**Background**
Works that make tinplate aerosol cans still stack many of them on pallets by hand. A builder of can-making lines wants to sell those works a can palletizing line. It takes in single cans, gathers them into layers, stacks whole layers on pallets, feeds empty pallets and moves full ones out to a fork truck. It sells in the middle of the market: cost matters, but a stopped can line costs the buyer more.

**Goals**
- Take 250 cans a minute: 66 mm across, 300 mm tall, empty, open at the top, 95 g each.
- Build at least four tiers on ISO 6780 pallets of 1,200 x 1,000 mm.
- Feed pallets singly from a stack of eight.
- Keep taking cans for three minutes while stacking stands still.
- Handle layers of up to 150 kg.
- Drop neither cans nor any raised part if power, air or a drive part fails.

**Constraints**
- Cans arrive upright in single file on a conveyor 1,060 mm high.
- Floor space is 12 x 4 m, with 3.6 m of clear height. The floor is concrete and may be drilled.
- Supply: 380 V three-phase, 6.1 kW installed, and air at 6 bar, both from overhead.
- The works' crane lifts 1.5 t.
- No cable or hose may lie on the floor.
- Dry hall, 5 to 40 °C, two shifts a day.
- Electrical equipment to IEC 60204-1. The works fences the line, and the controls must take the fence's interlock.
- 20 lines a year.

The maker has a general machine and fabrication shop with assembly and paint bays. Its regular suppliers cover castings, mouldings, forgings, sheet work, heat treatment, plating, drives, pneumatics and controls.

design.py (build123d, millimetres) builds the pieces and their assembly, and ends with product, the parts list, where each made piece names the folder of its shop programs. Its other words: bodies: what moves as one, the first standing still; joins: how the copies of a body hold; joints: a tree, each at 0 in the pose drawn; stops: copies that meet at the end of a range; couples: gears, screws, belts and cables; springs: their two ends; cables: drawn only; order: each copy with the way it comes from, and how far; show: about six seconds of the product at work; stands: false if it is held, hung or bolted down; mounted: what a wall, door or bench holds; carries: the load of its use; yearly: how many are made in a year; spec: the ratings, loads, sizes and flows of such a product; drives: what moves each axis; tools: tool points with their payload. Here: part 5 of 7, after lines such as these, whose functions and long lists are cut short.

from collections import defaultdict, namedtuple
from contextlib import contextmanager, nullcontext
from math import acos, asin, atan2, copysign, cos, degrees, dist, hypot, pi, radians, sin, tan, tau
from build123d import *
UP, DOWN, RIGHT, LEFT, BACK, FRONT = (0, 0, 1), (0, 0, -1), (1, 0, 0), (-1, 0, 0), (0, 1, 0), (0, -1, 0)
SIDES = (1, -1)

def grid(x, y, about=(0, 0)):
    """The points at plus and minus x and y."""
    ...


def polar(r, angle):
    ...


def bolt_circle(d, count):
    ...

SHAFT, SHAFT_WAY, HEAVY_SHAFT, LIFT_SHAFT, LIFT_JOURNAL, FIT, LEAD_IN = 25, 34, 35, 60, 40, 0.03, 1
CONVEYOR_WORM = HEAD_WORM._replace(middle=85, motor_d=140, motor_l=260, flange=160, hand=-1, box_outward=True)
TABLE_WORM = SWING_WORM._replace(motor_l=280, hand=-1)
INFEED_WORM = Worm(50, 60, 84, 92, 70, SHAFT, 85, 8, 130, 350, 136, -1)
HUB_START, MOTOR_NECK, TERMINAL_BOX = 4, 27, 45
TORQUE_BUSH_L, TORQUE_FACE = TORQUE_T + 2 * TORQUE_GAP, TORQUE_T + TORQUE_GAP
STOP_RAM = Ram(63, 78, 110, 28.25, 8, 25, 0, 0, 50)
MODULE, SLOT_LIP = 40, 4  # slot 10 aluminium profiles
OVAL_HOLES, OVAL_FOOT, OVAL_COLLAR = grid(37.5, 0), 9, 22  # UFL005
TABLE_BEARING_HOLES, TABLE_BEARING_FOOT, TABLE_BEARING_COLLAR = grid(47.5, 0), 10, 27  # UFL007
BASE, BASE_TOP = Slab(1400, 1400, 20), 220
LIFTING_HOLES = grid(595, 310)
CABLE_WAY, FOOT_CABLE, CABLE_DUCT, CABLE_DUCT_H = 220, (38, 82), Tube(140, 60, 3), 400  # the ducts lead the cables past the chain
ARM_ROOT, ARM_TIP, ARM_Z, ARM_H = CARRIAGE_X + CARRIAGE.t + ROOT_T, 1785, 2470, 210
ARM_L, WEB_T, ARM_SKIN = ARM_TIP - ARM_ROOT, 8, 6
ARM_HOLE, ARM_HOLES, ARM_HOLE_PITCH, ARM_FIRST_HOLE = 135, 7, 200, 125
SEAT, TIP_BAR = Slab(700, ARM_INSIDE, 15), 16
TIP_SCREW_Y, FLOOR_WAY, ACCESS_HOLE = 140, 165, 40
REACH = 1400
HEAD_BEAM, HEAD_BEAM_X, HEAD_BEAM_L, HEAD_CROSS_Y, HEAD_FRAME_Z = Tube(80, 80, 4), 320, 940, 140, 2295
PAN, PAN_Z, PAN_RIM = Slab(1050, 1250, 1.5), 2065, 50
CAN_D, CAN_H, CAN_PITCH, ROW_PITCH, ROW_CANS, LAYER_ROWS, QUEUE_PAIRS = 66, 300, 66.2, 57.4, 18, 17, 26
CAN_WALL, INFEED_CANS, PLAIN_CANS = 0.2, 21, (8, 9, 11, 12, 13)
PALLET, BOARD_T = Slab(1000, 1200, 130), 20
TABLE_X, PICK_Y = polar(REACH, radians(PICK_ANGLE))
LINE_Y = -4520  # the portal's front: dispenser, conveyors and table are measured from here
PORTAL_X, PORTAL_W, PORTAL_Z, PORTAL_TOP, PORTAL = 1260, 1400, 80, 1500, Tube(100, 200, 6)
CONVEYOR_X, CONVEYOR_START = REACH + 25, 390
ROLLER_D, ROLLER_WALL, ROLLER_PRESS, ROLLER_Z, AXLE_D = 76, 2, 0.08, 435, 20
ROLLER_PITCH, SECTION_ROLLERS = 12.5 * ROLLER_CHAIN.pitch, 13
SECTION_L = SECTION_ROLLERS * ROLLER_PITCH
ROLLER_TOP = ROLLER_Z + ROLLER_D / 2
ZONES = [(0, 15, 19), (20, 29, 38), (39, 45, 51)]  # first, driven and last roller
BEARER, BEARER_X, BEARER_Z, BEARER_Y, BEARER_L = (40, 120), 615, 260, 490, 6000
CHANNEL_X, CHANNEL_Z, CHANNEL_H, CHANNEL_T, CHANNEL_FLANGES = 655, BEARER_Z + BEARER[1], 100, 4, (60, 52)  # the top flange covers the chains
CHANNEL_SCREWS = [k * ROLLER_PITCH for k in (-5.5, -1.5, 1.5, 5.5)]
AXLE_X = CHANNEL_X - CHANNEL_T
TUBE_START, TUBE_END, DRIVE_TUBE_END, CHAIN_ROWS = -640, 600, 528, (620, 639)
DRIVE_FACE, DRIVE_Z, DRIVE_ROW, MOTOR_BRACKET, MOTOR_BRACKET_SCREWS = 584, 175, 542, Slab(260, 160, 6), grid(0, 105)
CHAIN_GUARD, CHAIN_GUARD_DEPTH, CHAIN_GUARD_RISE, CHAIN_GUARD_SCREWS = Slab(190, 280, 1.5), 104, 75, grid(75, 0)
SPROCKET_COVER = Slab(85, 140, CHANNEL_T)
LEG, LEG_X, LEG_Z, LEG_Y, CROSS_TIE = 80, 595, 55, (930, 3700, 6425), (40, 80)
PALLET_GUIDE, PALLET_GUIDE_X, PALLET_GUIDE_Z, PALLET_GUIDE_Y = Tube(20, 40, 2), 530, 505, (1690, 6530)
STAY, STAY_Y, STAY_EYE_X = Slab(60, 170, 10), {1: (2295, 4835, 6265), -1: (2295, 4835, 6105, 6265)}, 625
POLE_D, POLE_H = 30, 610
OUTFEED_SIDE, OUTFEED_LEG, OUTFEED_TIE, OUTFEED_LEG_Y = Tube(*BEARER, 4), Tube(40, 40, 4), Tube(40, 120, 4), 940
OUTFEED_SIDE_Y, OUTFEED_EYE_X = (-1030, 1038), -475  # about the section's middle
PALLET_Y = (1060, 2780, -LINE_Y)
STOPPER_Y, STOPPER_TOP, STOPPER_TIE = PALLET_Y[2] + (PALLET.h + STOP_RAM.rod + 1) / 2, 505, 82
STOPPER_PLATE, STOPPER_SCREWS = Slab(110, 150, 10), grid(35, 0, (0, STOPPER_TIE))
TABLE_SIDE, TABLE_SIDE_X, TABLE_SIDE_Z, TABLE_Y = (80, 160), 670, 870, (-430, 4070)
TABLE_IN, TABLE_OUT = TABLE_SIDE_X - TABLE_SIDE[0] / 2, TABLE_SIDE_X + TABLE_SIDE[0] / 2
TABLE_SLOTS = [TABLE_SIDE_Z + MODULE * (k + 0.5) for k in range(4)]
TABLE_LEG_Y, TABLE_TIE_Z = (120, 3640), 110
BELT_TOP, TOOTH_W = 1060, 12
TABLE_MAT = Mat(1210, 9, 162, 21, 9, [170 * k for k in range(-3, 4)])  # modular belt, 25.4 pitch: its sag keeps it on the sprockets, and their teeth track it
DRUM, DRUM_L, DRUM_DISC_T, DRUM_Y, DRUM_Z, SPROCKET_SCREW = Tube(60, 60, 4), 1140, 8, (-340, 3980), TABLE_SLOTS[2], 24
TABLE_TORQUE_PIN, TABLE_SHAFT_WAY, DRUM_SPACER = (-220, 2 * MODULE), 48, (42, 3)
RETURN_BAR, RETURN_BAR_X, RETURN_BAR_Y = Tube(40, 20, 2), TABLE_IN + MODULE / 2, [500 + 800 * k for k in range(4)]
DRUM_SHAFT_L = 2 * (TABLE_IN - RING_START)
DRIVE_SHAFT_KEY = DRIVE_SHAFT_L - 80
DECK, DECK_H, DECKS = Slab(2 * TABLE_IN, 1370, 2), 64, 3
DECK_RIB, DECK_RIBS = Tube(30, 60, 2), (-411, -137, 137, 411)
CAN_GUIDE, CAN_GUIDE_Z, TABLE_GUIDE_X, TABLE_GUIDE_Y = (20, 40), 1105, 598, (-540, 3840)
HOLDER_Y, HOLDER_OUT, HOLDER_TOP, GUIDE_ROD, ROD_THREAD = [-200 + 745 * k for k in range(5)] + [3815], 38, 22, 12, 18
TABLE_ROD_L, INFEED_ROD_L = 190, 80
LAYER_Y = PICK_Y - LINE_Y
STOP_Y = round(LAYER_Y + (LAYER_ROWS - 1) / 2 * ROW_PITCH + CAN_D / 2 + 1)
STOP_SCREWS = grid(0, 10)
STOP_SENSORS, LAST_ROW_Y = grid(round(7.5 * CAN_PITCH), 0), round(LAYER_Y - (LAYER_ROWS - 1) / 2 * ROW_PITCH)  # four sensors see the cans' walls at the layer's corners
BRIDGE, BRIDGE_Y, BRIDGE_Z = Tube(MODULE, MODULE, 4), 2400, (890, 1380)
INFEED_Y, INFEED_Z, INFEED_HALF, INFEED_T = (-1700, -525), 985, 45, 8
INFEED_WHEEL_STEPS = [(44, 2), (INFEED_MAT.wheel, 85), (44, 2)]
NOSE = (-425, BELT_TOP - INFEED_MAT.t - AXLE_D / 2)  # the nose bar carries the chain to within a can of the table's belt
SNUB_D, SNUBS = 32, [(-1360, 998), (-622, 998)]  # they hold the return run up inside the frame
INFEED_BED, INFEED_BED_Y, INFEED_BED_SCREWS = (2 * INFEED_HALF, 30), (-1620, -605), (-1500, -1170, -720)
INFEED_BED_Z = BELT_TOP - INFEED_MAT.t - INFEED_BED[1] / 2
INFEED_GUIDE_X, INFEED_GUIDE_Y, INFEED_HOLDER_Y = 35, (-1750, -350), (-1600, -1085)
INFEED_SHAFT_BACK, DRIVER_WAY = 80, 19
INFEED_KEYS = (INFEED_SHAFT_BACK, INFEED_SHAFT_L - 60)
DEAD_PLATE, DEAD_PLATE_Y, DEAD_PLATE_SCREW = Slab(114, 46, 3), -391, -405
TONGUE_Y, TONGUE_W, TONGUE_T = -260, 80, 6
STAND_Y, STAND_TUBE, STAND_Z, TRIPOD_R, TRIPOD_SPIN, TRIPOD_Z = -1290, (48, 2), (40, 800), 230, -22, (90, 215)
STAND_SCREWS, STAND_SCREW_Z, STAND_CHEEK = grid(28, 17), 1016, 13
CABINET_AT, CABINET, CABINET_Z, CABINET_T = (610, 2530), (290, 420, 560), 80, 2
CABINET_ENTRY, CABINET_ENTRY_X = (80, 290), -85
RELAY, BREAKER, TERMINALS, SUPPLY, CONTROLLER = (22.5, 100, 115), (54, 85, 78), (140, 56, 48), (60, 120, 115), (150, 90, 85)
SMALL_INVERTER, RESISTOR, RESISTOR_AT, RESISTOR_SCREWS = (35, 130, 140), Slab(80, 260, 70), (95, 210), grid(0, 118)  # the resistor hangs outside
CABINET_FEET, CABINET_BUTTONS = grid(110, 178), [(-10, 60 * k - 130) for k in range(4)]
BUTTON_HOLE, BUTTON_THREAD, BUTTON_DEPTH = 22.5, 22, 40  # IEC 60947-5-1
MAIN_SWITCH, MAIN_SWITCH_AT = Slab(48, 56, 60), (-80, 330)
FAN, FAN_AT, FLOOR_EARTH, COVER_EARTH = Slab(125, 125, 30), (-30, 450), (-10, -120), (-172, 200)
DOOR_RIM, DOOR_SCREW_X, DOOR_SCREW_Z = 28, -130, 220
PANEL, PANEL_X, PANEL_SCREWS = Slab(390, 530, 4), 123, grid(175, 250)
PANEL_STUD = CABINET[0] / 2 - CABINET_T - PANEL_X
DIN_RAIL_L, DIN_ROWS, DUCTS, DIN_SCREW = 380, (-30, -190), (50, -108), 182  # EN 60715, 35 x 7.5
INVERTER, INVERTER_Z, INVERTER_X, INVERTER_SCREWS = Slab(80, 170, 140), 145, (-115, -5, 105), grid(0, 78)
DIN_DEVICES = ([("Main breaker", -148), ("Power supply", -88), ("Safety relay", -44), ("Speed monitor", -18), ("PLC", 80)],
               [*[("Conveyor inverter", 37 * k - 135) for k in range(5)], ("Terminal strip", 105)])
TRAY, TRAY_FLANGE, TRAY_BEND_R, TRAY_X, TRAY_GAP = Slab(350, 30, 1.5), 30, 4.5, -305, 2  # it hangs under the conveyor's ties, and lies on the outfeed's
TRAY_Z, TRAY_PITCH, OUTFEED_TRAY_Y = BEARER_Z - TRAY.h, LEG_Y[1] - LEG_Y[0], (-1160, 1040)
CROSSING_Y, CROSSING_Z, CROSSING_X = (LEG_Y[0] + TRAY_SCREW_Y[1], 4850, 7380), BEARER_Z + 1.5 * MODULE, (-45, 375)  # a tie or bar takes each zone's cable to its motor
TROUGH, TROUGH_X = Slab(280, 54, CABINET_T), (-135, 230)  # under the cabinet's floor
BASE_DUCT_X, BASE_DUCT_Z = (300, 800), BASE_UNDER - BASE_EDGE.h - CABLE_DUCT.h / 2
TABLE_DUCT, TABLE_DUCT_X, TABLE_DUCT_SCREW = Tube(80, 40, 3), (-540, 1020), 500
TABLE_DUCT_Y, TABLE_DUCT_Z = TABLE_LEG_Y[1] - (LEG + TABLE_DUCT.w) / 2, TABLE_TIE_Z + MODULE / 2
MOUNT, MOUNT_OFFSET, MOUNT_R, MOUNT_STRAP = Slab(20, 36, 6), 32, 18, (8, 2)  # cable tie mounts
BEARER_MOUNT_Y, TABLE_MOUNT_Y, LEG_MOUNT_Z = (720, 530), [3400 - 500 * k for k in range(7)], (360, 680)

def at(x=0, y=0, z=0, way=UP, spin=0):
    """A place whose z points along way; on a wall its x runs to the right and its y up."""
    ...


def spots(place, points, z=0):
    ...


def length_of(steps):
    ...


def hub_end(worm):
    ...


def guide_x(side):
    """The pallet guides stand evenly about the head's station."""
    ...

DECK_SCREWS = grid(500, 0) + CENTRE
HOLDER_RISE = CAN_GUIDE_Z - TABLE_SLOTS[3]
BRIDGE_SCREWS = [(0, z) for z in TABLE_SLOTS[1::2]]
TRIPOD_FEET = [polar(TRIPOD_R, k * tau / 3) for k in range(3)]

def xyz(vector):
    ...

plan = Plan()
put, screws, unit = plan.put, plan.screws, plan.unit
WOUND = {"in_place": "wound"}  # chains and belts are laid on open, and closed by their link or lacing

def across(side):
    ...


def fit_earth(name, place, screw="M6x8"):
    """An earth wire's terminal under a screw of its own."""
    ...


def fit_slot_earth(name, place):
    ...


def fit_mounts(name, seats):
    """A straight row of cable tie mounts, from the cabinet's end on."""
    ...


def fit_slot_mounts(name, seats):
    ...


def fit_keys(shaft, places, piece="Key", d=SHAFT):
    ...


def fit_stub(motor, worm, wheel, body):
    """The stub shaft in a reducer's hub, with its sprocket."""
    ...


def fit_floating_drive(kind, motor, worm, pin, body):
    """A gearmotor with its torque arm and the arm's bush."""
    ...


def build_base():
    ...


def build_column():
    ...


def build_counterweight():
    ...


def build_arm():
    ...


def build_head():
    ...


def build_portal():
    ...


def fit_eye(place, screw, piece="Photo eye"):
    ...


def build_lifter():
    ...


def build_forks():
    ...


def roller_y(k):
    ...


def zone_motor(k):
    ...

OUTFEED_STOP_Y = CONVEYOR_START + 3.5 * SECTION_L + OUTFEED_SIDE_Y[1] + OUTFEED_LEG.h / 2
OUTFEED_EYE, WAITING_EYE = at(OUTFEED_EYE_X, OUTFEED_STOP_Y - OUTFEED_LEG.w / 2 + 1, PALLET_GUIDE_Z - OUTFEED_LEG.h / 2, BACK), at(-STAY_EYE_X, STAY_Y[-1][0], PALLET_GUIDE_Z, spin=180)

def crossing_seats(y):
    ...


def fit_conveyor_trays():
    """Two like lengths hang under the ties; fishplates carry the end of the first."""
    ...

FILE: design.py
def build_conveyor():
    sections = [CONVEYOR_START + (k + 0.5) * SECTION_L for k in range(4)]
    with plan.aside("conveyor frame"):
        put("Conveyor bearer", *[at(s * BEARER_X, BEARER_Y, BEARER_Z + BEARER[1] / 2, BACK) for s in SIDES], way=UP)
        inside = BEARER_X - BEARER[0] / 2
        for y in LEG_Y:
            put("Conveyor tie", at(-inside, y, BEARER_Z + CROSS_TIE[1] / 2, RIGHT), way=UP)
            for s in SIDES:
                plan.corner((s * inside, y - CROSS_TIE[0] / 2, BEARER_Z + 1.5 * MODULE), across(-s), FRONT)
                put("Conveyor leg", at(s * LEG_X, y, LEG_Z), way=DOWN)
                plan.corner((s * BEARER_X, y - LEG / 2, BEARER_Z), FRONT, DOWN)
            plan.feet(grid(LEG_X, 0, (0, y)))
        y, stopper = STOPPER_Y + STOPPER_TIE, at(REACH - CONVEYOR_X, STOPPER_Y, BEARER_Z + CROSS_TIE[1])
        put("Conveyor tie", at(-inside, y, BEARER_Z + CROSS_TIE[1] / 2, RIGHT), way=UP)
        for x, z in grid(inside, MODULE / 2, (0, BEARER_Z + MODULE)):
            plan.corner((x, y + CROSS_TIE[0] / 2, z), across(-x), BACK)
        with plan.in_slots(spots(stopper, STOPPER_SCREWS), "M8x20", STOPPER_PLATE.t), plan.aside("pallet stop"):
            put("Pallet stop plate", stopper)
            cylinder = unit("Pallet stop cylinder", "Pallet stop piston rod", stopper * at(way=DOWN), "pallet stop")
            screws("M8x20", stopper, grid(STOP_RAM.holes, STOP_RAM.holes), STOPPER_PLATE.t)
        plan.joint("pallet stop", "slide", stopper * at(way=DOWN), range=[0, STOP_RAM.stroke])
        plan.drive("pallet stop", cylinder, 1300, 1450, 150)
        fit_slot_earth("conveyor", at(MODULE / 2 - LEG_X, LEG_Y[1] + LEG / 2, 150, BACK, -90))
        for y in CROSSING_Y[:2]:
            put("Conveyor tie", at(-inside, y, BEARER_Z + CROSS_TIE[1] / 2, RIGHT), way=UP)
            for s in SIDES:
                plan.corner((s * inside, y - CROSS_TIE[0] / 2, CROSSING_Z), across(-s), FRONT)
        fit_conveyor_trays()
        for y in (LEG_Y[0], *CROSSING_Y[:2], LEG_Y[2]):
            fit_slot_mounts(("crossing", y), crossing_seats(y))
        fit_slot_mounts("bearer", [at(inside, y, CROSSING_Z, LEFT) for y in BEARER_MOUNT_Y])
    with plan.aside("outfeed frame"):
        sides = put("Outfeed side", *[at(s * BEARER_X, sections[3] + OUTFEED_SIDE_Y[0], BEARER_Z + BEARER[1] / 2, BACK) for s in SIDES], way=UP)
        for y in (sections[3] - OUTFEED_LEG_Y, sections[3] + OUTFEED_LEG_Y):
            legs = put("Outfeed leg", *[at(s * BEARER_X, y, PORTAL_Z) for s in SIDES], way=DOWN)
            plan.pair("weld", legs, sides)
            put("Outfeed tie", at(OUTFEED_LEG.w / 2 - BEARER_X, y, (PORTAL_Z + BEARER_Z) / 2, RIGHT), way=DOWN, weld=legs)
            plan.pair("weld", put("Outfeed foot pad", *[at(s * BEARER_X, y, PORTAL_Z, DOWN) for s in SIDES]), legs)
        posts = put("Outfeed stop post", *[at(s * BEARER_X, OUTFEED_STOP_Y, BEARER_Z) for s in SIDES], way=BACK)
        plan.pair("weld", posts, sides)
        put("Outfeed stop bar", at(OUTFEED_LEG.w / 2 - BEARER_X, OUTFEED_STOP_Y, PALLET_GUIDE_Z - OUTFEED_LEG.h / 2, RIGHT), way=UP, weld=posts)
        cable_bar = put("Outfeed cable bar", at(OUTFEED_SIDE.w / 2 - BEARER_X, CROSSING_Y[2], CROSSING_Z, RIGHT), way=UP, weld=sides)
        put("Outfeed eye", OUTFEED_EYE, travel=60)
        plan.feet(grid(BEARER_X, OUTFEED_LEG_Y, (0, sections[3])))
        for s, side in zip(SIDES, sides):
            over, under = at(s * BEARER_X, sections[3], CHANNEL_Z), at(s * BEARER_X, sections[3], BEARER_Z, DOWN, 180)
            plan.rivet_nuts(spots(over, [(0, y) for y in CHANNEL_SCREWS]) + spots(under, MOTOR_BRACKET_SCREWS), [side])
        fit_earth("outfeed", under * Pos(*MOTOR_BRACKET_SCREWS[0]), "M8x12")
        tray_place, tray_screws = at(TRAY_X, sections[3], TRAY_Z), grid(0, OUTFEED_LEG_Y)
        for k, seat in enumerate(spots(tray_place, tray_screws), 1):
            plan.rivet_nuts([seat], [f"Outfeed tie-{k}"])
        put("Outfeed cable tray", tray_place, way=FRONT, travel=OUTFEED_TRAY_Y[1] - OUTFEED_TRAY_Y[0])
        screws("M8x12", tray_place, tray_screws, TRAY.t)
        plan.rivet_nuts(crossing_seats(CROSSING_Y[2]), cable_bar)
        fit_mounts(("crossing", CROSSING_Y[2]), crossing_seats(CROSSING_Y[2]))
    rollers, driven, heads = range(len(sections) * SECTION_ROLLERS), [zone[1] for zone in ZONES], {}

    def fit_channels(s):
        for y in sections:
            seats, outfeed = [at(s * BEARER_X, y + k, CHANNEL_Z, spin=90) for k in CHANNEL_SCREWS], y == sections[3]
            covers = [at(CHANNEL_X - CHANNEL_FLANGES[1] - SPROCKET_COVER.w / 2, roller_y(k), CHANNEL_Z + CHANNEL_H - CHANNEL_T) for k in driven if s > 0 and abs(roller_y(k) - y) < SECTION_L / 2]
            if not outfeed:
                plan.hammer_nuts(seats)
            with plan.aside(f"channel {sections.index(y) + 1}", RIGHT, 150) if covers else nullcontext():
                channel = put("Outfeed channel" if outfeed else "Roller channel", at(s * CHANNEL_X, y, CHANNEL_Z, spin=90 - 90 * s), way=across(s), travel=70)
                put("Sprocket cover", *covers, weld=channel)
            put("Screw M8x14", *[seat * Pos(0, 0, CHANNEL_T) for seat in seats], travel=20, together=True)

    fit_channels(-1)
    for k in rollers:
        body, y = f"roller {k + 1}", roller_y(k)
        piece, head, end = ("Drive roller tube", "Drive roller head", DRIVE_TUBE_END) if k in driven else ("Roller tube", "Roller sprocket head", TUBE_END)
        with plan.aside(body, RIGHT, 100):
            shell = put(piece, at(TUBE_START, y, ROLLER_Z, RIGHT), body=body)
            put("Roller bearing cap", at(TUBE_START, y, ROLLER_Z, LEFT), travel=30, body=body, crimp=shell)
            heads[k] = put(head, at(end, y, ROLLER_Z, RIGHT), travel=30, body=body, crimp=shell)
            put("Roller axle", at(-AXLE_X, y, ROLLER_Z, RIGHT), travel=2 * CHANNEL_X)
        plan.joint(body, "hinge", at(0, y, ROLLER_Z, LEFT))
    fit_channels(1)
    for s, side in zip(SIDES, ("Near", "Far")):
        screws("M10x25", at(s * CHANNEL_X, 0, ROLLER_Z, across(s)), [(s * roller_y(k), 0) for k in rollers])
        for y in STAY_Y[s]:
            plan.slot_mount(side + " guide stay", at(s * BEARER_X, y, BEARER_Z, spin=90 - 90 * s), spots(at(s * BEARER_X, y, BEARER_Z, DOWN, 90), grid(16, 0)), "M8x20", STAY.t, across(s), 180)

    for number, (first, middle, last) in enumerate(ZONES, 1):
        body, place, y = f"zone {number}", zone_motor(middle), roller_y(middle)
        under = at(BEARER_X, y, BEARER_Z, DOWN)
        if y < BEARER_Y + BEARER_L:
            plan.slot_mount("Motor bracket", at(DRIVE_FACE, y, DRIVE_Z), [p * Rot(0, 0, 90) for p in spots(under, MOTOR_BRACKET_SCREWS)], way=DOWN)
        else:
            put("Motor bracket", at(DRIVE_FACE, y, DRIVE_Z), way=RIGHT)
            screws("M8x16", under, MOTOR_BRACKET_SCREWS, MOTOR_BRACKET.t)
        motor = unit("Conveyor gearmotor", "Conveyor gearmotor hub", place, body)
        screws("M8x16", place * at(z=-MOTOR_BRACKET.t, way=DOWN), bolt_circle(CONVEYOR_WORM.pcd, 4))
        sprocket = fit_stub(place, CONVEYOR_WORM, "Drive sprocket", body)
        plan.joint(body, "hinge", at(DRIVE_FACE + CONVEYOR_WORM.middle, y, DRIVE_Z, LEFT))
        plan.drive(body, motor, 105, 160, 210)
        plan.couple(f"roller {middle + 1}", body, heads[middle] + sprocket, belt=put("Drive chain", at(DRIVE_ROW, y, ROLLER_Z, RIGHT), how=WOUND)[0])
        guard = at(DRIVE_FACE - MOTOR_BRACKET.t, y, DRIVE_Z, LEFT)
        put("Chain guard standoff", *spots(guard, CHAIN_GUARD_SCREWS), travel=10, together=True)
        put("Chain guard", at(guard.position.X - CHAIN_GUARD_DEPTH, y, DRIVE_Z + CHAIN_GUARD_RISE, RIGHT), way=LEFT, travel=120)
        screws("M6x110", guard, CHAIN_GUARD_SCREWS, CHAIN_GUARD_DEPTH)
        chains = put("Roller chain", *[at(CHAIN_ROWS[k % 2], roller_y(k), ROLLER_Z, RIGHT) for k in range(first, last)], how=WOUND, together=True)
        for k, before in [(k, k + 1) for k in range(middle - 1, first - 1, -1)] + [(k, k - 1) for k in range(middle + 1, last + 1)]:
            plan.couple(f"roller {k + 1}", f"roller {before + 1}", heads[k] + heads[before], belt=chains[min(k, before) - first])

    for s, side in zip(SIDES, ("Near", "Far")):
        put(side + " pallet guide", at(guide_x(s), PALLET_GUIDE_Y[0], PALLET_GUIDE_Z + PALLET_GUIDE.h / 2, BACK), way=UP, travel=60)
        put("Screw M6x12", *[at(guide_x(s), y, PALLET_GUIDE_Z + PALLET_GUIDE.wall) for y in STAY_Y[s]], travel=60, together=True)
    for y in STAY_Y[1][1:]:
        fit_eye(at(STAY_EYE_X, y, PALLET_GUIDE_Z), "M8x20")
        fit_eye(at(-STAY_EYE_X, y, PALLET_GUIDE_Z, spin=180), "M8x20", "Reflector")
    pole = at(-STAY_EYE_X, STAY_Y[-1][2], PALLET_GUIDE_Z, spin=180)
    put("Pole stud", pole * Pos(0, 0, 15))
    put("Sensor pole", pole)
    fit_eye(pole * Pos(0, 0, POLE_H), "M8x25", "Diffuse eye")
    fit_eye(WAITING_EYE, "M8x20", "Diffuse eye")


TABLE_MOTOR = at(-TABLE_OUT - TORQUE_FACE, DRUM_Y[1], DRUM_Z, LEFT, 180)
GUIDE_SENSORS = [at(s * (TABLE_GUIDE_X + 0.5), LAST_ROW_Y, CAN_GUIDE_Z, across(s)) for s in SIDES]
END_SENSORS = spots(at(0, STOP_Y + 0.5, CAN_GUIDE_Z, BACK), STOP_SENSORS)


def fit_knob(holder):
    put("Clamp knob", holder * at(0, HOLDER_RISE + GUIDE_ROD / 2 + 20, HOLDER_OUT, BACK), travel=30)

def build_table():
    drums = ("tail drum", "table belt")

    def bearings(s):
        return [at(s * TABLE_IN, y, DRUM_Z, across(-s)) for y in DRUM_Y]

    def fit_side(s, piece):
        with plan.aside(piece.lower(), across(s)):
            side = put(piece, at(s * TABLE_SIDE_X, TABLE_Y[0], TABLE_SIDE_Z + TABLE_SIDE[1] / 2, BACK))
            put("Profile end cap", *[at(s * TABLE_SIDE_X, y, TABLE_SIDE_Z + TABLE_SIDE[1] / 2, way) for y, way in zip(TABLE_Y, (FRONT, BACK))], press=side)
            for place, body in zip(bearings(s), drums):
                with plan.in_slots(spots(place, TABLE_BEARING_HOLES), "M8x20", TABLE_BEARING_FOOT, "Bolt"):  # a spanner reaches them beside the belt
                    unit("Table bearing housing", "Table bearing ring", place, body)

    with plan.aside("table", LEFT):
        fit_side(-1, "Table drive side")
        sprockets = []
        for y, body, piece in zip(DRUM_Y, drums, ("Tail drum shaft", "Drive drum shaft")):
            shaft, wheels = at(DRUM_SHAFT_L / 2, y, DRUM_Z, LEFT, 180), [at(x, y, DRUM_Z, RIGHT) for x in TABLE_MAT.rows]
            with plan.aside(body, RIGHT), plan.on(body):
                core = put(piece, shaft) + put("Drum shell", at(-DRUM_L / 2, y, DRUM_Z, RIGHT), travel=DRUM_SHAFT_L)
                put("Drum disc", *[at(s * DRUM_L / 2, y, DRUM_Z, across(s)) for s in SIDES], travel=400, weld=core)
                sprockets.append(put("Table sprocket", *wheels, travel=DRUM_SHAFT_L)[len(wheels) // 2])
                for wheel in wheels:
                    plan.set_screw(wheel, DRUM.h, SPROCKET_SCREW)
            plan.joint(body, "hinge", at(0, y, DRUM_Z, LEFT))
        fit_side(1, "Table side")
        for place, body in zip(bearings(1) + bearings(-1), drums * 2):
            plan.set_screw(place, HEAVY_SHAFT, TABLE_BEARING_COLLAR, body)
        for k in range(DECKS):
            y = sum(DRUM_Y) / 2 + (k - (DECKS - 1) / 2) * (DECK.h + 4)
            seats = [p for s in SIDES for p in spots(at(s * TABLE_IN, y, TABLE_SLOTS[3], across(-s)), DECK_SCREWS)]
            with plan.in_slots(seats, "M8x12", DECK.t), plan.aside(f"deck {k + 1}", UP, 100):
                deck = put("Table deck", at(0, y, BELT_TOP - TABLE_MAT.t, DOWN))
                put("Deck rib", *[at(2.5 * DECK.t - TABLE_IN, y + rib, BELT_TOP - TABLE_MAT.t - DECK.t - DECK_RIB.h / 2, RIGHT) for rib in DECK_RIBS], way=DOWN, weld=deck)
        belt = put("Table belt", at(way=RIGHT), how=WOUND)
        for y in RETURN_BAR_Y:
            seats = spots(at(0, y, TABLE_SIDE_Z, DOWN, 90), grid(0, RETURN_BAR_X))
            plan.slot_mount("Return bar", at(-TABLE_SIDE_X, y, TABLE_SIDE_Z - RETURN_BAR.h / 2, RIGHT), seats, "M8x12", RETURN_BAR.wall, DOWN)
        for y, way in zip(TABLE_LEG_Y, (FRONT, BACK)):
            for s in SIDES:
                put("Table leg", at(s * TABLE_SIDE_X, y, LEG_Z), way=DOWN)
                for side in (FRONT, BACK):
                    plan.corner((s * (TABLE_SIDE_X + MODULE / 2), y + side[1] * LEG / 2, TABLE_SIDE_Z), side, DOWN)
            put("Table tie", at(-TABLE_IN, y, TABLE_TIE_Z, RIGHT), way=way)
            for s in SIDES:
                plan.corner((s * TABLE_IN, y - MODULE / 2, TABLE_TIE_Z + LEG / 2), across(-s), UP)
            plan.feet(grid(TABLE_SIDE_X, 0, (0, y)))
        duct_seats = spots(at(0, TABLE_LEG_Y[1] - LEG / 2, TABLE_DUCT_Z, FRONT), grid(TABLE_DUCT_SCREW, 0))
        plan.hammer_nuts(duct_seats)
        duct = put("Table cable duct", at(TABLE_DUCT_X[0], TABLE_DUCT_Y, TABLE_DUCT_Z, RIGHT), way=FRONT)
        put("Screw M8x14", *[seat * Pos(0, 0, TABLE_DUCT.wall) for seat in duct_seats], travel=TABLE_DUCT.w + 20, together=True)
        put("Grommet", at(TABLE_IN - MOUNT_R, TABLE_DUCT_Y, TABLE_DUCT_Z + TABLE_DUCT.h / 2), travel=20, press=duct)
        slot = -TABLE_SIDE_X - MODULE / 2
        for s in SIDES:
            fit_slot_mounts(("rear leg", s), [at(s * TABLE_IN, TABLE_LEG_Y[1] - MODULE / 2, z, across(-s), 90 * s) for z in LEG_MOUNT_Z])
        fit_slot_mounts("table side", [at(slot, y, TABLE_SIDE_Z, DOWN, -90) for y in TABLE_MOUNT_Y])
        fit_slot_mounts("front leg", [at(slot, TABLE_LEG_Y[0] + LEG / 2, z, BACK, -90) for z in LEG_MOUNT_Z[::-1]])
    with plan.on("table belt"):
        put("Drum spacer", TABLE_MOTOR * at(z=HUB_START, way=DOWN), way=LEFT)
        fit_keys(shaft, [DRIVE_SHAFT_KEY], "Heavy key", HEAVY_SHAFT)
    with plan.in_slots(spots(TABLE_MOTOR, [TABLE_TORQUE_PIN], -TORQUE_FACE), "M8x25", TORQUE_BUSH_L), plan.aside("table drive", LEFT):
        motor = fit_floating_drive("Table", TABLE_MOTOR, TABLE_WORM, TABLE_TORQUE_PIN, "table belt")
    with plan.on("table belt"):
        plan.end_washer(TABLE_MOTOR * at(z=hub_end(TABLE_WORM)), "Lift washer")
    plan.couple(*drums, sprockets, belt=belt[0])
    plan.drive("table belt", motor, 255, 380, 105)  # a table of full cans, with the belt slipping under them, takes 230 N m

    for s in SIDES:
        put("Table guide", at(s * (TABLE_GUIDE_X + CAN_GUIDE[0] / 2), TABLE_GUIDE_Y[0], CAN_GUIDE_Z, BACK), way=UP)
        for holder in [at(s * TABLE_OUT, y, TABLE_SLOTS[3], across(s)) for y in HOLDER_Y]:
            plan.slot_mount("Guide holder", holder, [holder])
            put("Table guide rod", holder * Pos(0, HOLDER_RISE, TABLE_GUIDE_X + CAN_GUIDE[0] - ROD_THREAD - TABLE_OUT), travel=TABLE_ROD_L)
            fit_knob(holder)
    put("End stop bar", at(-TABLE_GUIDE_X, STOP_Y + CAN_GUIDE[0] / 2, CAN_GUIDE_Z, RIGHT), way=UP)
    put("Row sensor", *GUIDE_SENSORS, *END_SENSORS, travel=30)
    fit_slot_earth("table", at(TABLE_SIDE_X + MODULE / 2, TABLE_LEG_Y[1] + LEG / 2, 300, BACK, -90))
    for s in SIDES:
        screws("M8x30", at(s * (TABLE_GUIDE_X + CAN_GUIDE[0]), STOP_Y + CAN_GUIDE[0] / 2, CAN_GUIDE_Z, across(s)), STOP_SCREWS)
        plan.slot_mount("Bridge post", at(s * (TABLE_OUT + MODULE / 2), BRIDGE_Y, BRIDGE_Z[0]), spots(at(s * TABLE_OUT, BRIDGE_Y, 0, across(s)), BRIDGE_SCREWS), "M8x50", MODULE, across(s))


def build_bridge():
    """It holds back a can that rides high on its neighbours."""
    put("Bridge beam", at(-TABLE_OUT - MODULE, BRIDGE_Y, BRIDGE_Z[1] + MODULE / 2, RIGHT), way=UP)
    put("Screw M8x20", *spots(at(0, BRIDGE_Y, BRIDGE_Z[1] + BRIDGE.wall), grid(TABLE_OUT + MODULE / 2, 0)), travel=70, together=True)


INFEED_OUT = INFEED_HALF + INFEED_T
INFEED_MOTOR = at(INFEED_OUT, INFEED_Y[1], INFEED_Z, RIGHT, 90)


def build_infeed():
    tail, head = INFEED_Y
    tongue_seats = spots(at(0, TONGUE_Y, TABLE_SIDE_Z, DOWN, 90), grid(20, TABLE_IN + MODULE / 2))
    hub = -length_of(INFEED_WHEEL_STEPS) / 2
    plan.hammer_nuts(tongue_seats)
    with plan.aside("infeed", FRONT):
        tongue = put("Infeed tongue", at(0, TONGUE_Y, TABLE_SIDE_Z - TONGUE_T))
        sides = [put(piece, at(x, head, INFEED_Z, RIGHT), way=UP, weld=tongue)[0] for piece, x in (("Infeed drive side", INFEED_HALF), ("Infeed bearing side", -INFEED_OUT))]
        put("Infeed tail guard", at(0, tail, INFEED_Z, RIGHT), way=FRONT, weld=sides)
        for piece, points in (("Infeed axle", [NOSE]), ("Snub bar", SNUBS)):
            put(piece, *[at(-INFEED_HALF, *p, RIGHT) for p in points], way=UP, together=True)
            plan.end_screws(*[at(s * INFEED_OUT, *p, across(s)) for s in SIDES for p in points])
        shaft, bearing = at(-INFEED_SHAFT_BACK, head, INFEED_Z, RIGHT, 90), at(-INFEED_OUT, head, INFEED_Z, LEFT)
        with plan.on("infeed"):
            wheel = put("Infeed drive wheel", at(hub, head, INFEED_Z, RIGHT, 90), way=UP)
            with plan.aside("infeed shaft", LEFT):
                put("Infeed shaft", shaft)
                fit_keys(shaft, INFEED_KEYS[:1])
            put("Infeed spacer", INFEED_MOTOR * at(z=HUB_START, way=DOWN), way=RIGHT)
            fit_keys(shaft, INFEED_KEYS[1:])
        motor = unit("Infeed gearmotor", "Infeed gearmotor hub", INFEED_MOTOR, "infeed")
        put("Countersunk screw M8x25", *spots(INFEED_MOTOR * at(z=-INFEED_T, way=DOWN), bolt_circle(INFEED_WORM.pcd, 4)), together=True)
        with plan.on("infeed"):
            plan.end_washer(INFEED_MOTOR * at(z=hub_end(INFEED_WORM)))
        unit("Flange bearing housing", "Flange bearing ring", bearing, "infeed")
        screws("M8x16", bearing, OVAL_HOLES, OVAL_FOOT)
        plan.set_screw(bearing, SHAFT, OVAL_COLLAR, "infeed")
        with plan.aside("infeed tail"):
            idler = put("Infeed tail wheel", at(hub, tail, INFEED_Z, RIGHT), body="infeed tail")
            put("Infeed axle", at(-INFEED_HALF, tail, INFEED_Z, RIGHT))
        put("Infeed bed", at(0, INFEED_BED_Y[0], INFEED_BED_Z, BACK), way=UP)
        for s in SIDES:
            plan.end_screws(at(s * INFEED_OUT, tail, INFEED_Z, across(s)))
            screws("M8x25", at(s * INFEED_OUT, 0, INFEED_BED_Z, across(s)), [(s * y, 0) for y in INFEED_BED_SCREWS])
        belt = put("Infeed belt", at(way=RIGHT), how=WOUND)
        put("Dead plate", at(0, DEAD_PLATE_Y, BELT_TOP - DEAD_PLATE.t))
        screws("M4x8", at(0, DEAD_PLATE_SCREW, BELT_TOP), grid(INFEED_HALF + INFEED_T / 2, 0))
        with plan.aside("stand", DOWN):
            tripod, top = at(0, STAND_Y, spin=TRIPOD_SPIN), at(0, STAND_Y, STAND_Z[1])
            put("Tripod", tripod)
            plan.feet([(p.position.X, p.position.Y) for p in spots(tripod, TRIPOD_FEET)])
            put("Stand tube", at(0, STAND_Y, STAND_Z[0]))
            plan.set_screw(tripod, STAND_TUBE[0], TRIPOD_Z[1] - 10)
            put("Stand head", top)
            plan.set_screw(top, STAND_TUBE[0], -40)
        for s in SIDES:
            screws("M8x20", at(s * INFEED_OUT, STAND_Y, STAND_SCREW_Z, across(s)), STAND_SCREWS, STAND_CHEEK)
            put("Infeed guide", at(s * (INFEED_GUIDE_X + CAN_GUIDE[0] / 2), INFEED_GUIDE_Y[0], CAN_GUIDE_Z, BACK), way=UP)
            for holder in [at(s * INFEED_OUT, y, TABLE_SLOTS[3], across(s)) for y in INFEED_HOLDER_Y]:
                put("Guide holder", holder)
                put("Screw M8x14", holder * Pos(0, 0, 6))
                put("Infeed guide rod", holder * Pos(0, HOLDER_RISE, INFEED_GUIDE_X + CAN_GUIDE[0] - ROD_THREAD - INFEED_OUT))
                fit_knob(holder)
    put("Screw M8x16", *[seat * Pos(0, 0, TONGUE_T) for seat in tongue_seats], together=True)
    for body, y in (("infeed", head), ("infeed tail", tail)):
        plan.joint(body, "hinge", at(0, y, INFEED_Z, LEFT))
    plan.couple("infeed tail", "infeed", idler + wheel, belt=belt[0])
    plan.drive("infeed", motor, 55, 80, 280)


def build_cabinet():
    x, y, height = CABINET[0] / 2, CABINET[1] / 2, CABINET[2]
    panel = at(PANEL_X, 0, CABINET_Z + height / 2, LEFT)
    face = panel * Pos(0, 0, PANEL.t)
    with plan.aside("cabinet", LEFT):
        shell = put("Cabinet shell", at(z=CABINET_Z))
        put("Panel stud", *spots(panel * at(way=DOWN), PANEL_SCREWS), way=LEFT, together=True, weld=shell)
        floor = put("Cabinet floor", at(z=CABINET_Z - 3 * CABINET_T), way=DOWN, weld=shell)
        put("Cabinet foot pad", *spots(at(z=CABINET_Z - 3 * CABINET_T, way=DOWN), CABINET_FEET), together=True, weld=floor)
        put("Cabinet cable trough", at(z=CABINET_Z - 3 * CABINET_T), way=DOWN, weld=floor)  # stitched between the pads
        put("Cabinet roof", at(z=CABINET_Z + height), weld=shell)
        door = [p for way in (FRONT, BACK) for p in spots(at(DOOR_SCREW_X, way[1] * y, CABINET_Z + height / 2, way), grid(0, DOOR_SCREW_Z))]
        resistor = at(RESISTOR_AT[0], y, CABINET_Z + RESISTOR_AT[1], BACK)
        put("Clinch nut", *[p * at(z=-CABINET_T, way=DOWN) for p in door + spots(resistor, RESISTOR_SCREWS)], travel=20, together=True, press=shell)
        put("Braking resistor", resistor)
        screws("M6x12", resistor, RESISTOR_SCREWS, 6)
        put("Mounting panel", panel, travel=300)
        screws("M6x12", face, PANEL_SCREWS)
        put("Cable entry", at(CABINET_ENTRY_X, 0, CABINET_Z), travel=60, press=floor)
        fit_earth("cabinet", at(*FLOOR_EARTH, CABINET_Z, spin=90))
        put("Filter fan", at(FAN_AT[0], y, CABINET_Z + FAN_AT[1], BACK), travel=50, press=shell)
        buttons = spots(at(z=CABINET_Z + height + CABINET_T), CABINET_BUTTONS)
        put("Push button", *buttons[:-1], together=True)
        put("Stop button", buttons[-1])
        put("Button nut", *[p * at(z=-CABINET_T, way=DOWN) for p in buttons], travel=BUTTON_DEPTH + 10)
        for piece, u in zip(("Lift inverter", "Axis inverter", "Axis inverter"), INVERTER_X):
            put(piece, face * Pos(u, INVERTER_Z))
            screws("M4x8", face * Pos(u, INVERTER_Z), INVERTER_SCREWS, 4)
        for z, row in zip(DIN_ROWS, DIN_DEVICES):
            rail = put("DIN rail", face * Pos(0, z))
            screws("M4x8", face * Pos(0, z), grid(DIN_SCREW, 0), 1)
            for piece, u in row:
                put(piece, face * Pos(u, z), snap=rail)
        switch = at(MAIN_SWITCH_AT[0], -y, CABINET_Z + MAIN_SWITCH_AT[1], FRONT)
        put("Main switch", switch * Pos(0, 0, -CABINET_T), way=BACK, travel=30)
        put("Main switch handle", switch, travel=30)
        plan.mounted += put("Anchor foot", *[at(u, v, spin=copysign(90, v)) for u, v in CABINET_FEET], way=DOWN, travel=60, together=True)
        with plan.aside("cabinet cover", LEFT):
            earth = at(-x - CABINET_T, COVER_EARTH[0], CABINET_Z + COVER_EARTH[1], RIGHT, -90)
            put("Panel stud", earth, weld=put("Cabinet cover", at(-x, 0, CABINET_Z), way=LEFT))
            fit_earth("cover", earth * Pos(0, 0, PANEL_STUD))
        put("Screw M6x10", *[p * Pos(0, 0, CABINET_T) for p in door], travel=12, together=True)


PICK_LIFT = BELT_TOP + CAN_H - PAN_Z
PLACE_LIFT = ROLLER_TOP + PALLET.t + CAN_H - PAN_Z
LAYER_BODIES = ("can layer", "layer edge")


def load_cans():
    first, belt = LAYER_Y + (LAYER_ROWS - 1) / 2 * ROW_PITCH, ["Table belt-1"]
    *queue, last = [first - (LAYER_ROWS - 1 + 2 * k) * ROW_PITCH for k in range(QUEUE_PAIRS + 1)]
    pole = (REACH - TABLE_X + PICK_Y) / 2  # a quarter turn about it takes the layer from the table to the pallet
    for body in LAYER_BODIES:
        put(body.capitalize(), at(0, first, BELT_TOP), body=body, travel=CAN_H)
        plan.joint(body, "turn-slide", at(pole, pole - LINE_Y, BELT_TOP), range={"slide": [PLACE_LIFT - PICK_LIFT, -PICK_LIFT], "turn": [0, 90]},
                   after={f"{body}.slide": -PICK_LIFT, f"{body}.turn": 90}, loose=True)
    for piece, rows in (("Queue edge", queue[:1]), ("Can rows", queue[:-1]), ("Printed can rows", queue[-1:])):
        put(piece, *[at(0, y, BELT_TOP) for y in rows], travel=CAN_H, rests=belt)
    for k in range(INFEED_CANS):
        y = last - ROW_PITCH - k * CAN_PITCH
        put("Plain can" if k in PLAIN_CANS else "Printed can", at(0, y, BELT_TOP), travel=CAN_H, rests=["Dead plate-1", *belt] if y > NOSE[0] else ["Infeed belt-1"])


def stow_hoist_eyes():
    """They are kept in the base; to hoist the column they change places with the plugs in its top"""
    put("Hoist eye bolt", *spots(at(z=BASE_TOP), LIFTING_HOLES[2:]), travel=35, together=True)


def load_pallets():
    pallets = (("Plastic pallet", "next pallet", 400), ("Wooden pallet", "waiting pallet", 400), ("Wooden pallet", "loading pallet", PALLET.h + 100))
    for (piece, body, travel), y in zip(pallets, PALLET_Y):
        put(piece, at(0, y, ROLLER_TOP), body=body)
        plan.joint(body, "slide", at(0, y, ROLLER_TOP, BACK), range=[0, travel], after={"pallet stop": STOP_RAM.stroke}, loose=True)


for build, plan.body, plan.frame in (
    (build_base, "base", at()),
    (build_column, "column", at()),
    (build_arm, "carriage", at()),
    (build_counterweight, "counterweight", at()),
    (build_head, "head", at(REACH)),
    (build_portal, "base", at(PORTAL_X, LINE_Y)),
    (build_lifter, "base", at(PORTAL_X, LINE_Y)),
    (build_conveyor, "base", at(CONVEYOR_X, LINE_Y)),
    (build_forks, "lifter", at(PORTAL_X, LINE_Y)),
    (build_table, "base", at(TABLE_X, LINE_Y)),
    (build_infeed, "base", at(TABLE_X, LINE_Y)),
    (build_cabinet, "base", at(*CABINET_AT)),
    (stow_hoist_eyes, "base", at()),
    (load_cans, "base", at(TABLE_X, LINE_Y)),
    (build_bridge, "base", at(TABLE_X, LINE_Y)),
    (load_pallets, "base", at(REACH, LINE_Y)),
):
    build()


# ======== Cables and hoses: the loops on the column, the head's hoses and the hanging leads show
POWER, MOTOR, SIGNAL, LEAD, JUMPER, AIR_MAIN, HOSE = 16, 10, 8, 5, 4, 12, 8  # diameters
AIR, EARTH = "#2a62c8 plastic", "#8fb82a plastic"
BEND = 3.3  # diameters
RISER_Z, LOOP_Y, FAR_LOOP_Z, NEAR_LOOP_Z, UNDER_ARM, HEAD_LOOP_Y = (110, 270, 800, 1200), 255, 1440, 1230, ARM_Z - 24, 400
FIRST_HOLE_X, ARM_MIDDLE, HEAD_WAY_X, OVER_FRAME = ARM_ROOT + ARM_FIRST_HOLE, ARM_Z + ARM_H / 2, ARM_ROOT + (ARM_L - SEAT.w) / 2 + FLOOR_WAY, HEAD_FRAME_Z + 68
OVER_TRAY, UNDER_BEARER, TRAY_RAMP = BEARER_Z + 20, BEARER_Z - 55, 100
FAR_DROP, NEAR_DROP = CONVEYOR_X - 555, CONVEYOR_X + 535  # where cables go down, inside the bearers
SLACK_Z, BUNDLE_R, BUNDLE_PLACES, PAST_MOUNT = 45, 9.5, 5, 40
SERVICES = (FAR_DROP, CABINET_AT[1] + 800, OVER_TRAY)  # the works' mains, air and fence cable come down from overhead behind the cabinet; they are drawn from the tray on


def cable(d, *route, finish="black rubber"):
    """A route of corners, each bent round: a list hangs free, and a body's name says what the corners after it are tied to."""
    corners, body = [], "base"
    for item in route:
        if isinstance(item, str):
            body = item
        else:
            corners += [(body, Vector(p), p is not item) for p in (item if isinstance(item, list) else [item])]
    legs = [b[1] - a[1] for a, b in zip(corners, corners[1:])]
    ways = [leg.normalized() for leg in legs]
    through = [[corners[0][0], xyz(corners[0][1]), xyz(ways[0])]]
    for (body, corner, hangs), come, go, *sides in zip(corners[1:], ways, ways[1:], legs, legs[1:]):
        cut = 0.48 * min(side.length for side in sides) if hangs else BEND * d * tan(radians(come.get_angle(go)) / 2)
        through += [[body, xyz(corner - come * cut), xyz(come)], [body, xyz(corner + go * cut), xyz(go)]]
    plan.cables.append({"d": d, "finish": finish, "through": through + [[corners[-1][0], xyz(corners[-1][1]), xyz(ways[-1])]]})


class Lanes:
    """Lays cables side by side, from an edge on."""

    def __init__(self, edge, way=1):
        self.edge, self.way = edge, way

    def take(self, d):
        self.edge += self.way * d
        return self.edge - self.way * d / 2


signal_lanes, power_lanes = (Lanes(CONVEYOR_X + TRAY_X - s * (TRAY.w / 2 - 2 * TRAY.t), s) for s in SIDES)
base_lanes, table_lanes = Lanes(2 * CABLE_DUCT.wall - CABLE_DUCT.w / 2), Lanes(LINE_Y + TABLE_DUCT_Y + 2 * TABLE_DUCT.wall - TABLE_DUCT.w / 2)


def in_tray(d, start, end):
    """Comes over the tray's rim from start, is tied down in a lane of its own, and rises again abreast of end."""
    x, z, ramp = (signal_lanes if d < MOTOR else power_lanes).take(d), TRAY_Z + TRAY.t + d / 2, copysign(TRAY_RAMP, end[1] - start[1])
    return (x, *start[1:]), (x, start[1] + ramp, z), (x, end[1] - ramp, z), (x, *end[1:])


def by_tray(d, before, *after, **look):
    """A cable with the tray between two parts of its route; with nothing after, it is one of the works' services."""
    cable(d, *before, *(in_tray(d, before[-1], after[0]) if after else in_tray(d, before[-1], SERVICES)[:-1]), *after, **look)


def in_trough(d, device):
    """Down through the cabinet's floor, along the trough and up beside the tray."""
    x, y, _ = device[-1]
    y, z = CABINET_AT[1] + 0.9 * (y - CABINET_AT[1]), CABINET_Z - 3 * CABINET_T - TROUGH.h + TROUGH.t + d / 2
    return *device, (x, y, z), (FAR_DROP, y, z), (FAR_DROP, y, OVER_TRAY)


def feed(d, device, *route, **look):
    by_tray(d, in_trough(d, device), *route, **look)


def from_cabinet(u, v, depth, drop):
    """From a device's front to its place over the cable entry."""
    x, y, z = CABINET_AT[0] + CABINET_ENTRY_X + drop, CABINET_AT[1] - u, CABINET_Z + CABINET[2] / 2 + v
    return (CABINET_AT[0] + PANEL_X - PANEL.t - depth, y, z), (x, y, z)


def from_inverter(k, side):
    return from_cabinet(INVERTER_X[k] + side, INVERTER_Z - 45, INVERTER.t, -24)


def from_conveyor_inverter(k):
    return from_cabinet(DIN_DEVICES[1][k][1], DIN_ROWS[1], SMALL_INVERTER[2], 22)


def from_terminal(k):
    tier, way = divmod(k, 12)
    return from_cabinet(DIN_DEVICES[1][-1][1] - 62 + 8 * way, DIN_ROWS[1] - 8 + 16 * tier, TERMINALS[2], 22 - 12 * tier)


def tied(name, k, count=None):
    """Both ends of the run through a row of mounts, or its first count, in the bundle's place k."""
    u, v = polar(BUNDLE_R, k * tau / BUNDLE_PLACES)
    first, *_, last = [(seat * Pos(0, u - MOUNT_OFFSET, v + MOUNT_R)).position for seat in plan.mounts[name][:count]]
    past = (last - first).normalized() * PAST_MOUNT
    return tuple(first - past), tuple(last + past)


def far_drop(y, z):
    return (FAR_DROP, y, OVER_TRAY), (FAR_DROP, y, z)


def near_drop(crossing, k):
    """Along a tie to the conveyor's near side, and down below the bearer."""
    x, (_, y, z) = NEAR_DROP - AIR_MAIN * k, tied(("crossing", crossing), k)[0]
    return (x, y, z), (x, y, UNDER_BEARER)


def to_the_portal(k):
    top, (x, y, z) = near_drop(LEG_Y[0], k)
    return top, (x, y, z), (x, y - TRAY_RAMP, z), *tied("bearer", k)


def onto_the_base(k, count=None):
    end = tied("base top", k, count)[1]
    return *far_drop(*end[1:]), end


def under_the_base(d):
    y, z = base_lanes.take(d), BASE_DUCT_Z - CABLE_DUCT.h / 2 + CABLE_DUCT.wall + d / 2
    return *far_drop(y, z), (BASE_DUCT_X[0] - 30, y, z)


def up_the_table(d, side, k):
    """Through the table's duct, and up a rear leg."""
    x, y, z = TABLE_X + side * (TABLE_IN - MOUNT_R), table_lanes.take(d), TABLE_DUCT_Z - TABLE_DUCT.h / 2 + TABLE_DUCT.wall + d / 2
    return *far_drop(y, z), (x, y, z), (x, y, z + 130), *tied(("rear leg", side), k)


def foot_hole(i, j, u=0, v=0):
    """A place in one of the foot flange's four grommets, and the place under the base, nearer the axis, from which it is reached."""
    return [(i * FOOT_CABLE[0] * share + u, j * FOOT_CABLE[1] * share + v) for share in (1, 0.4)]


def up_the_column(d, foot, top):
    """It hangs slack from the base's duct, and the swing twists it inside the slewing ring; from the flange up it turns with the column, and a duct takes it past the chain."""
    (hole, below), (*drop, mouth) = foot, under_the_base(d)
    return *drop, mouth, (BASE_DUCT_X[0] / 2, mouth[1], SLACK_Z), (*below, SLACK_Z), (*below, RISER_Z[0]), "column", (*hole, RISER_Z[1]), (*hole, RISER_Z[2]), (*top, RISER_Z[3])
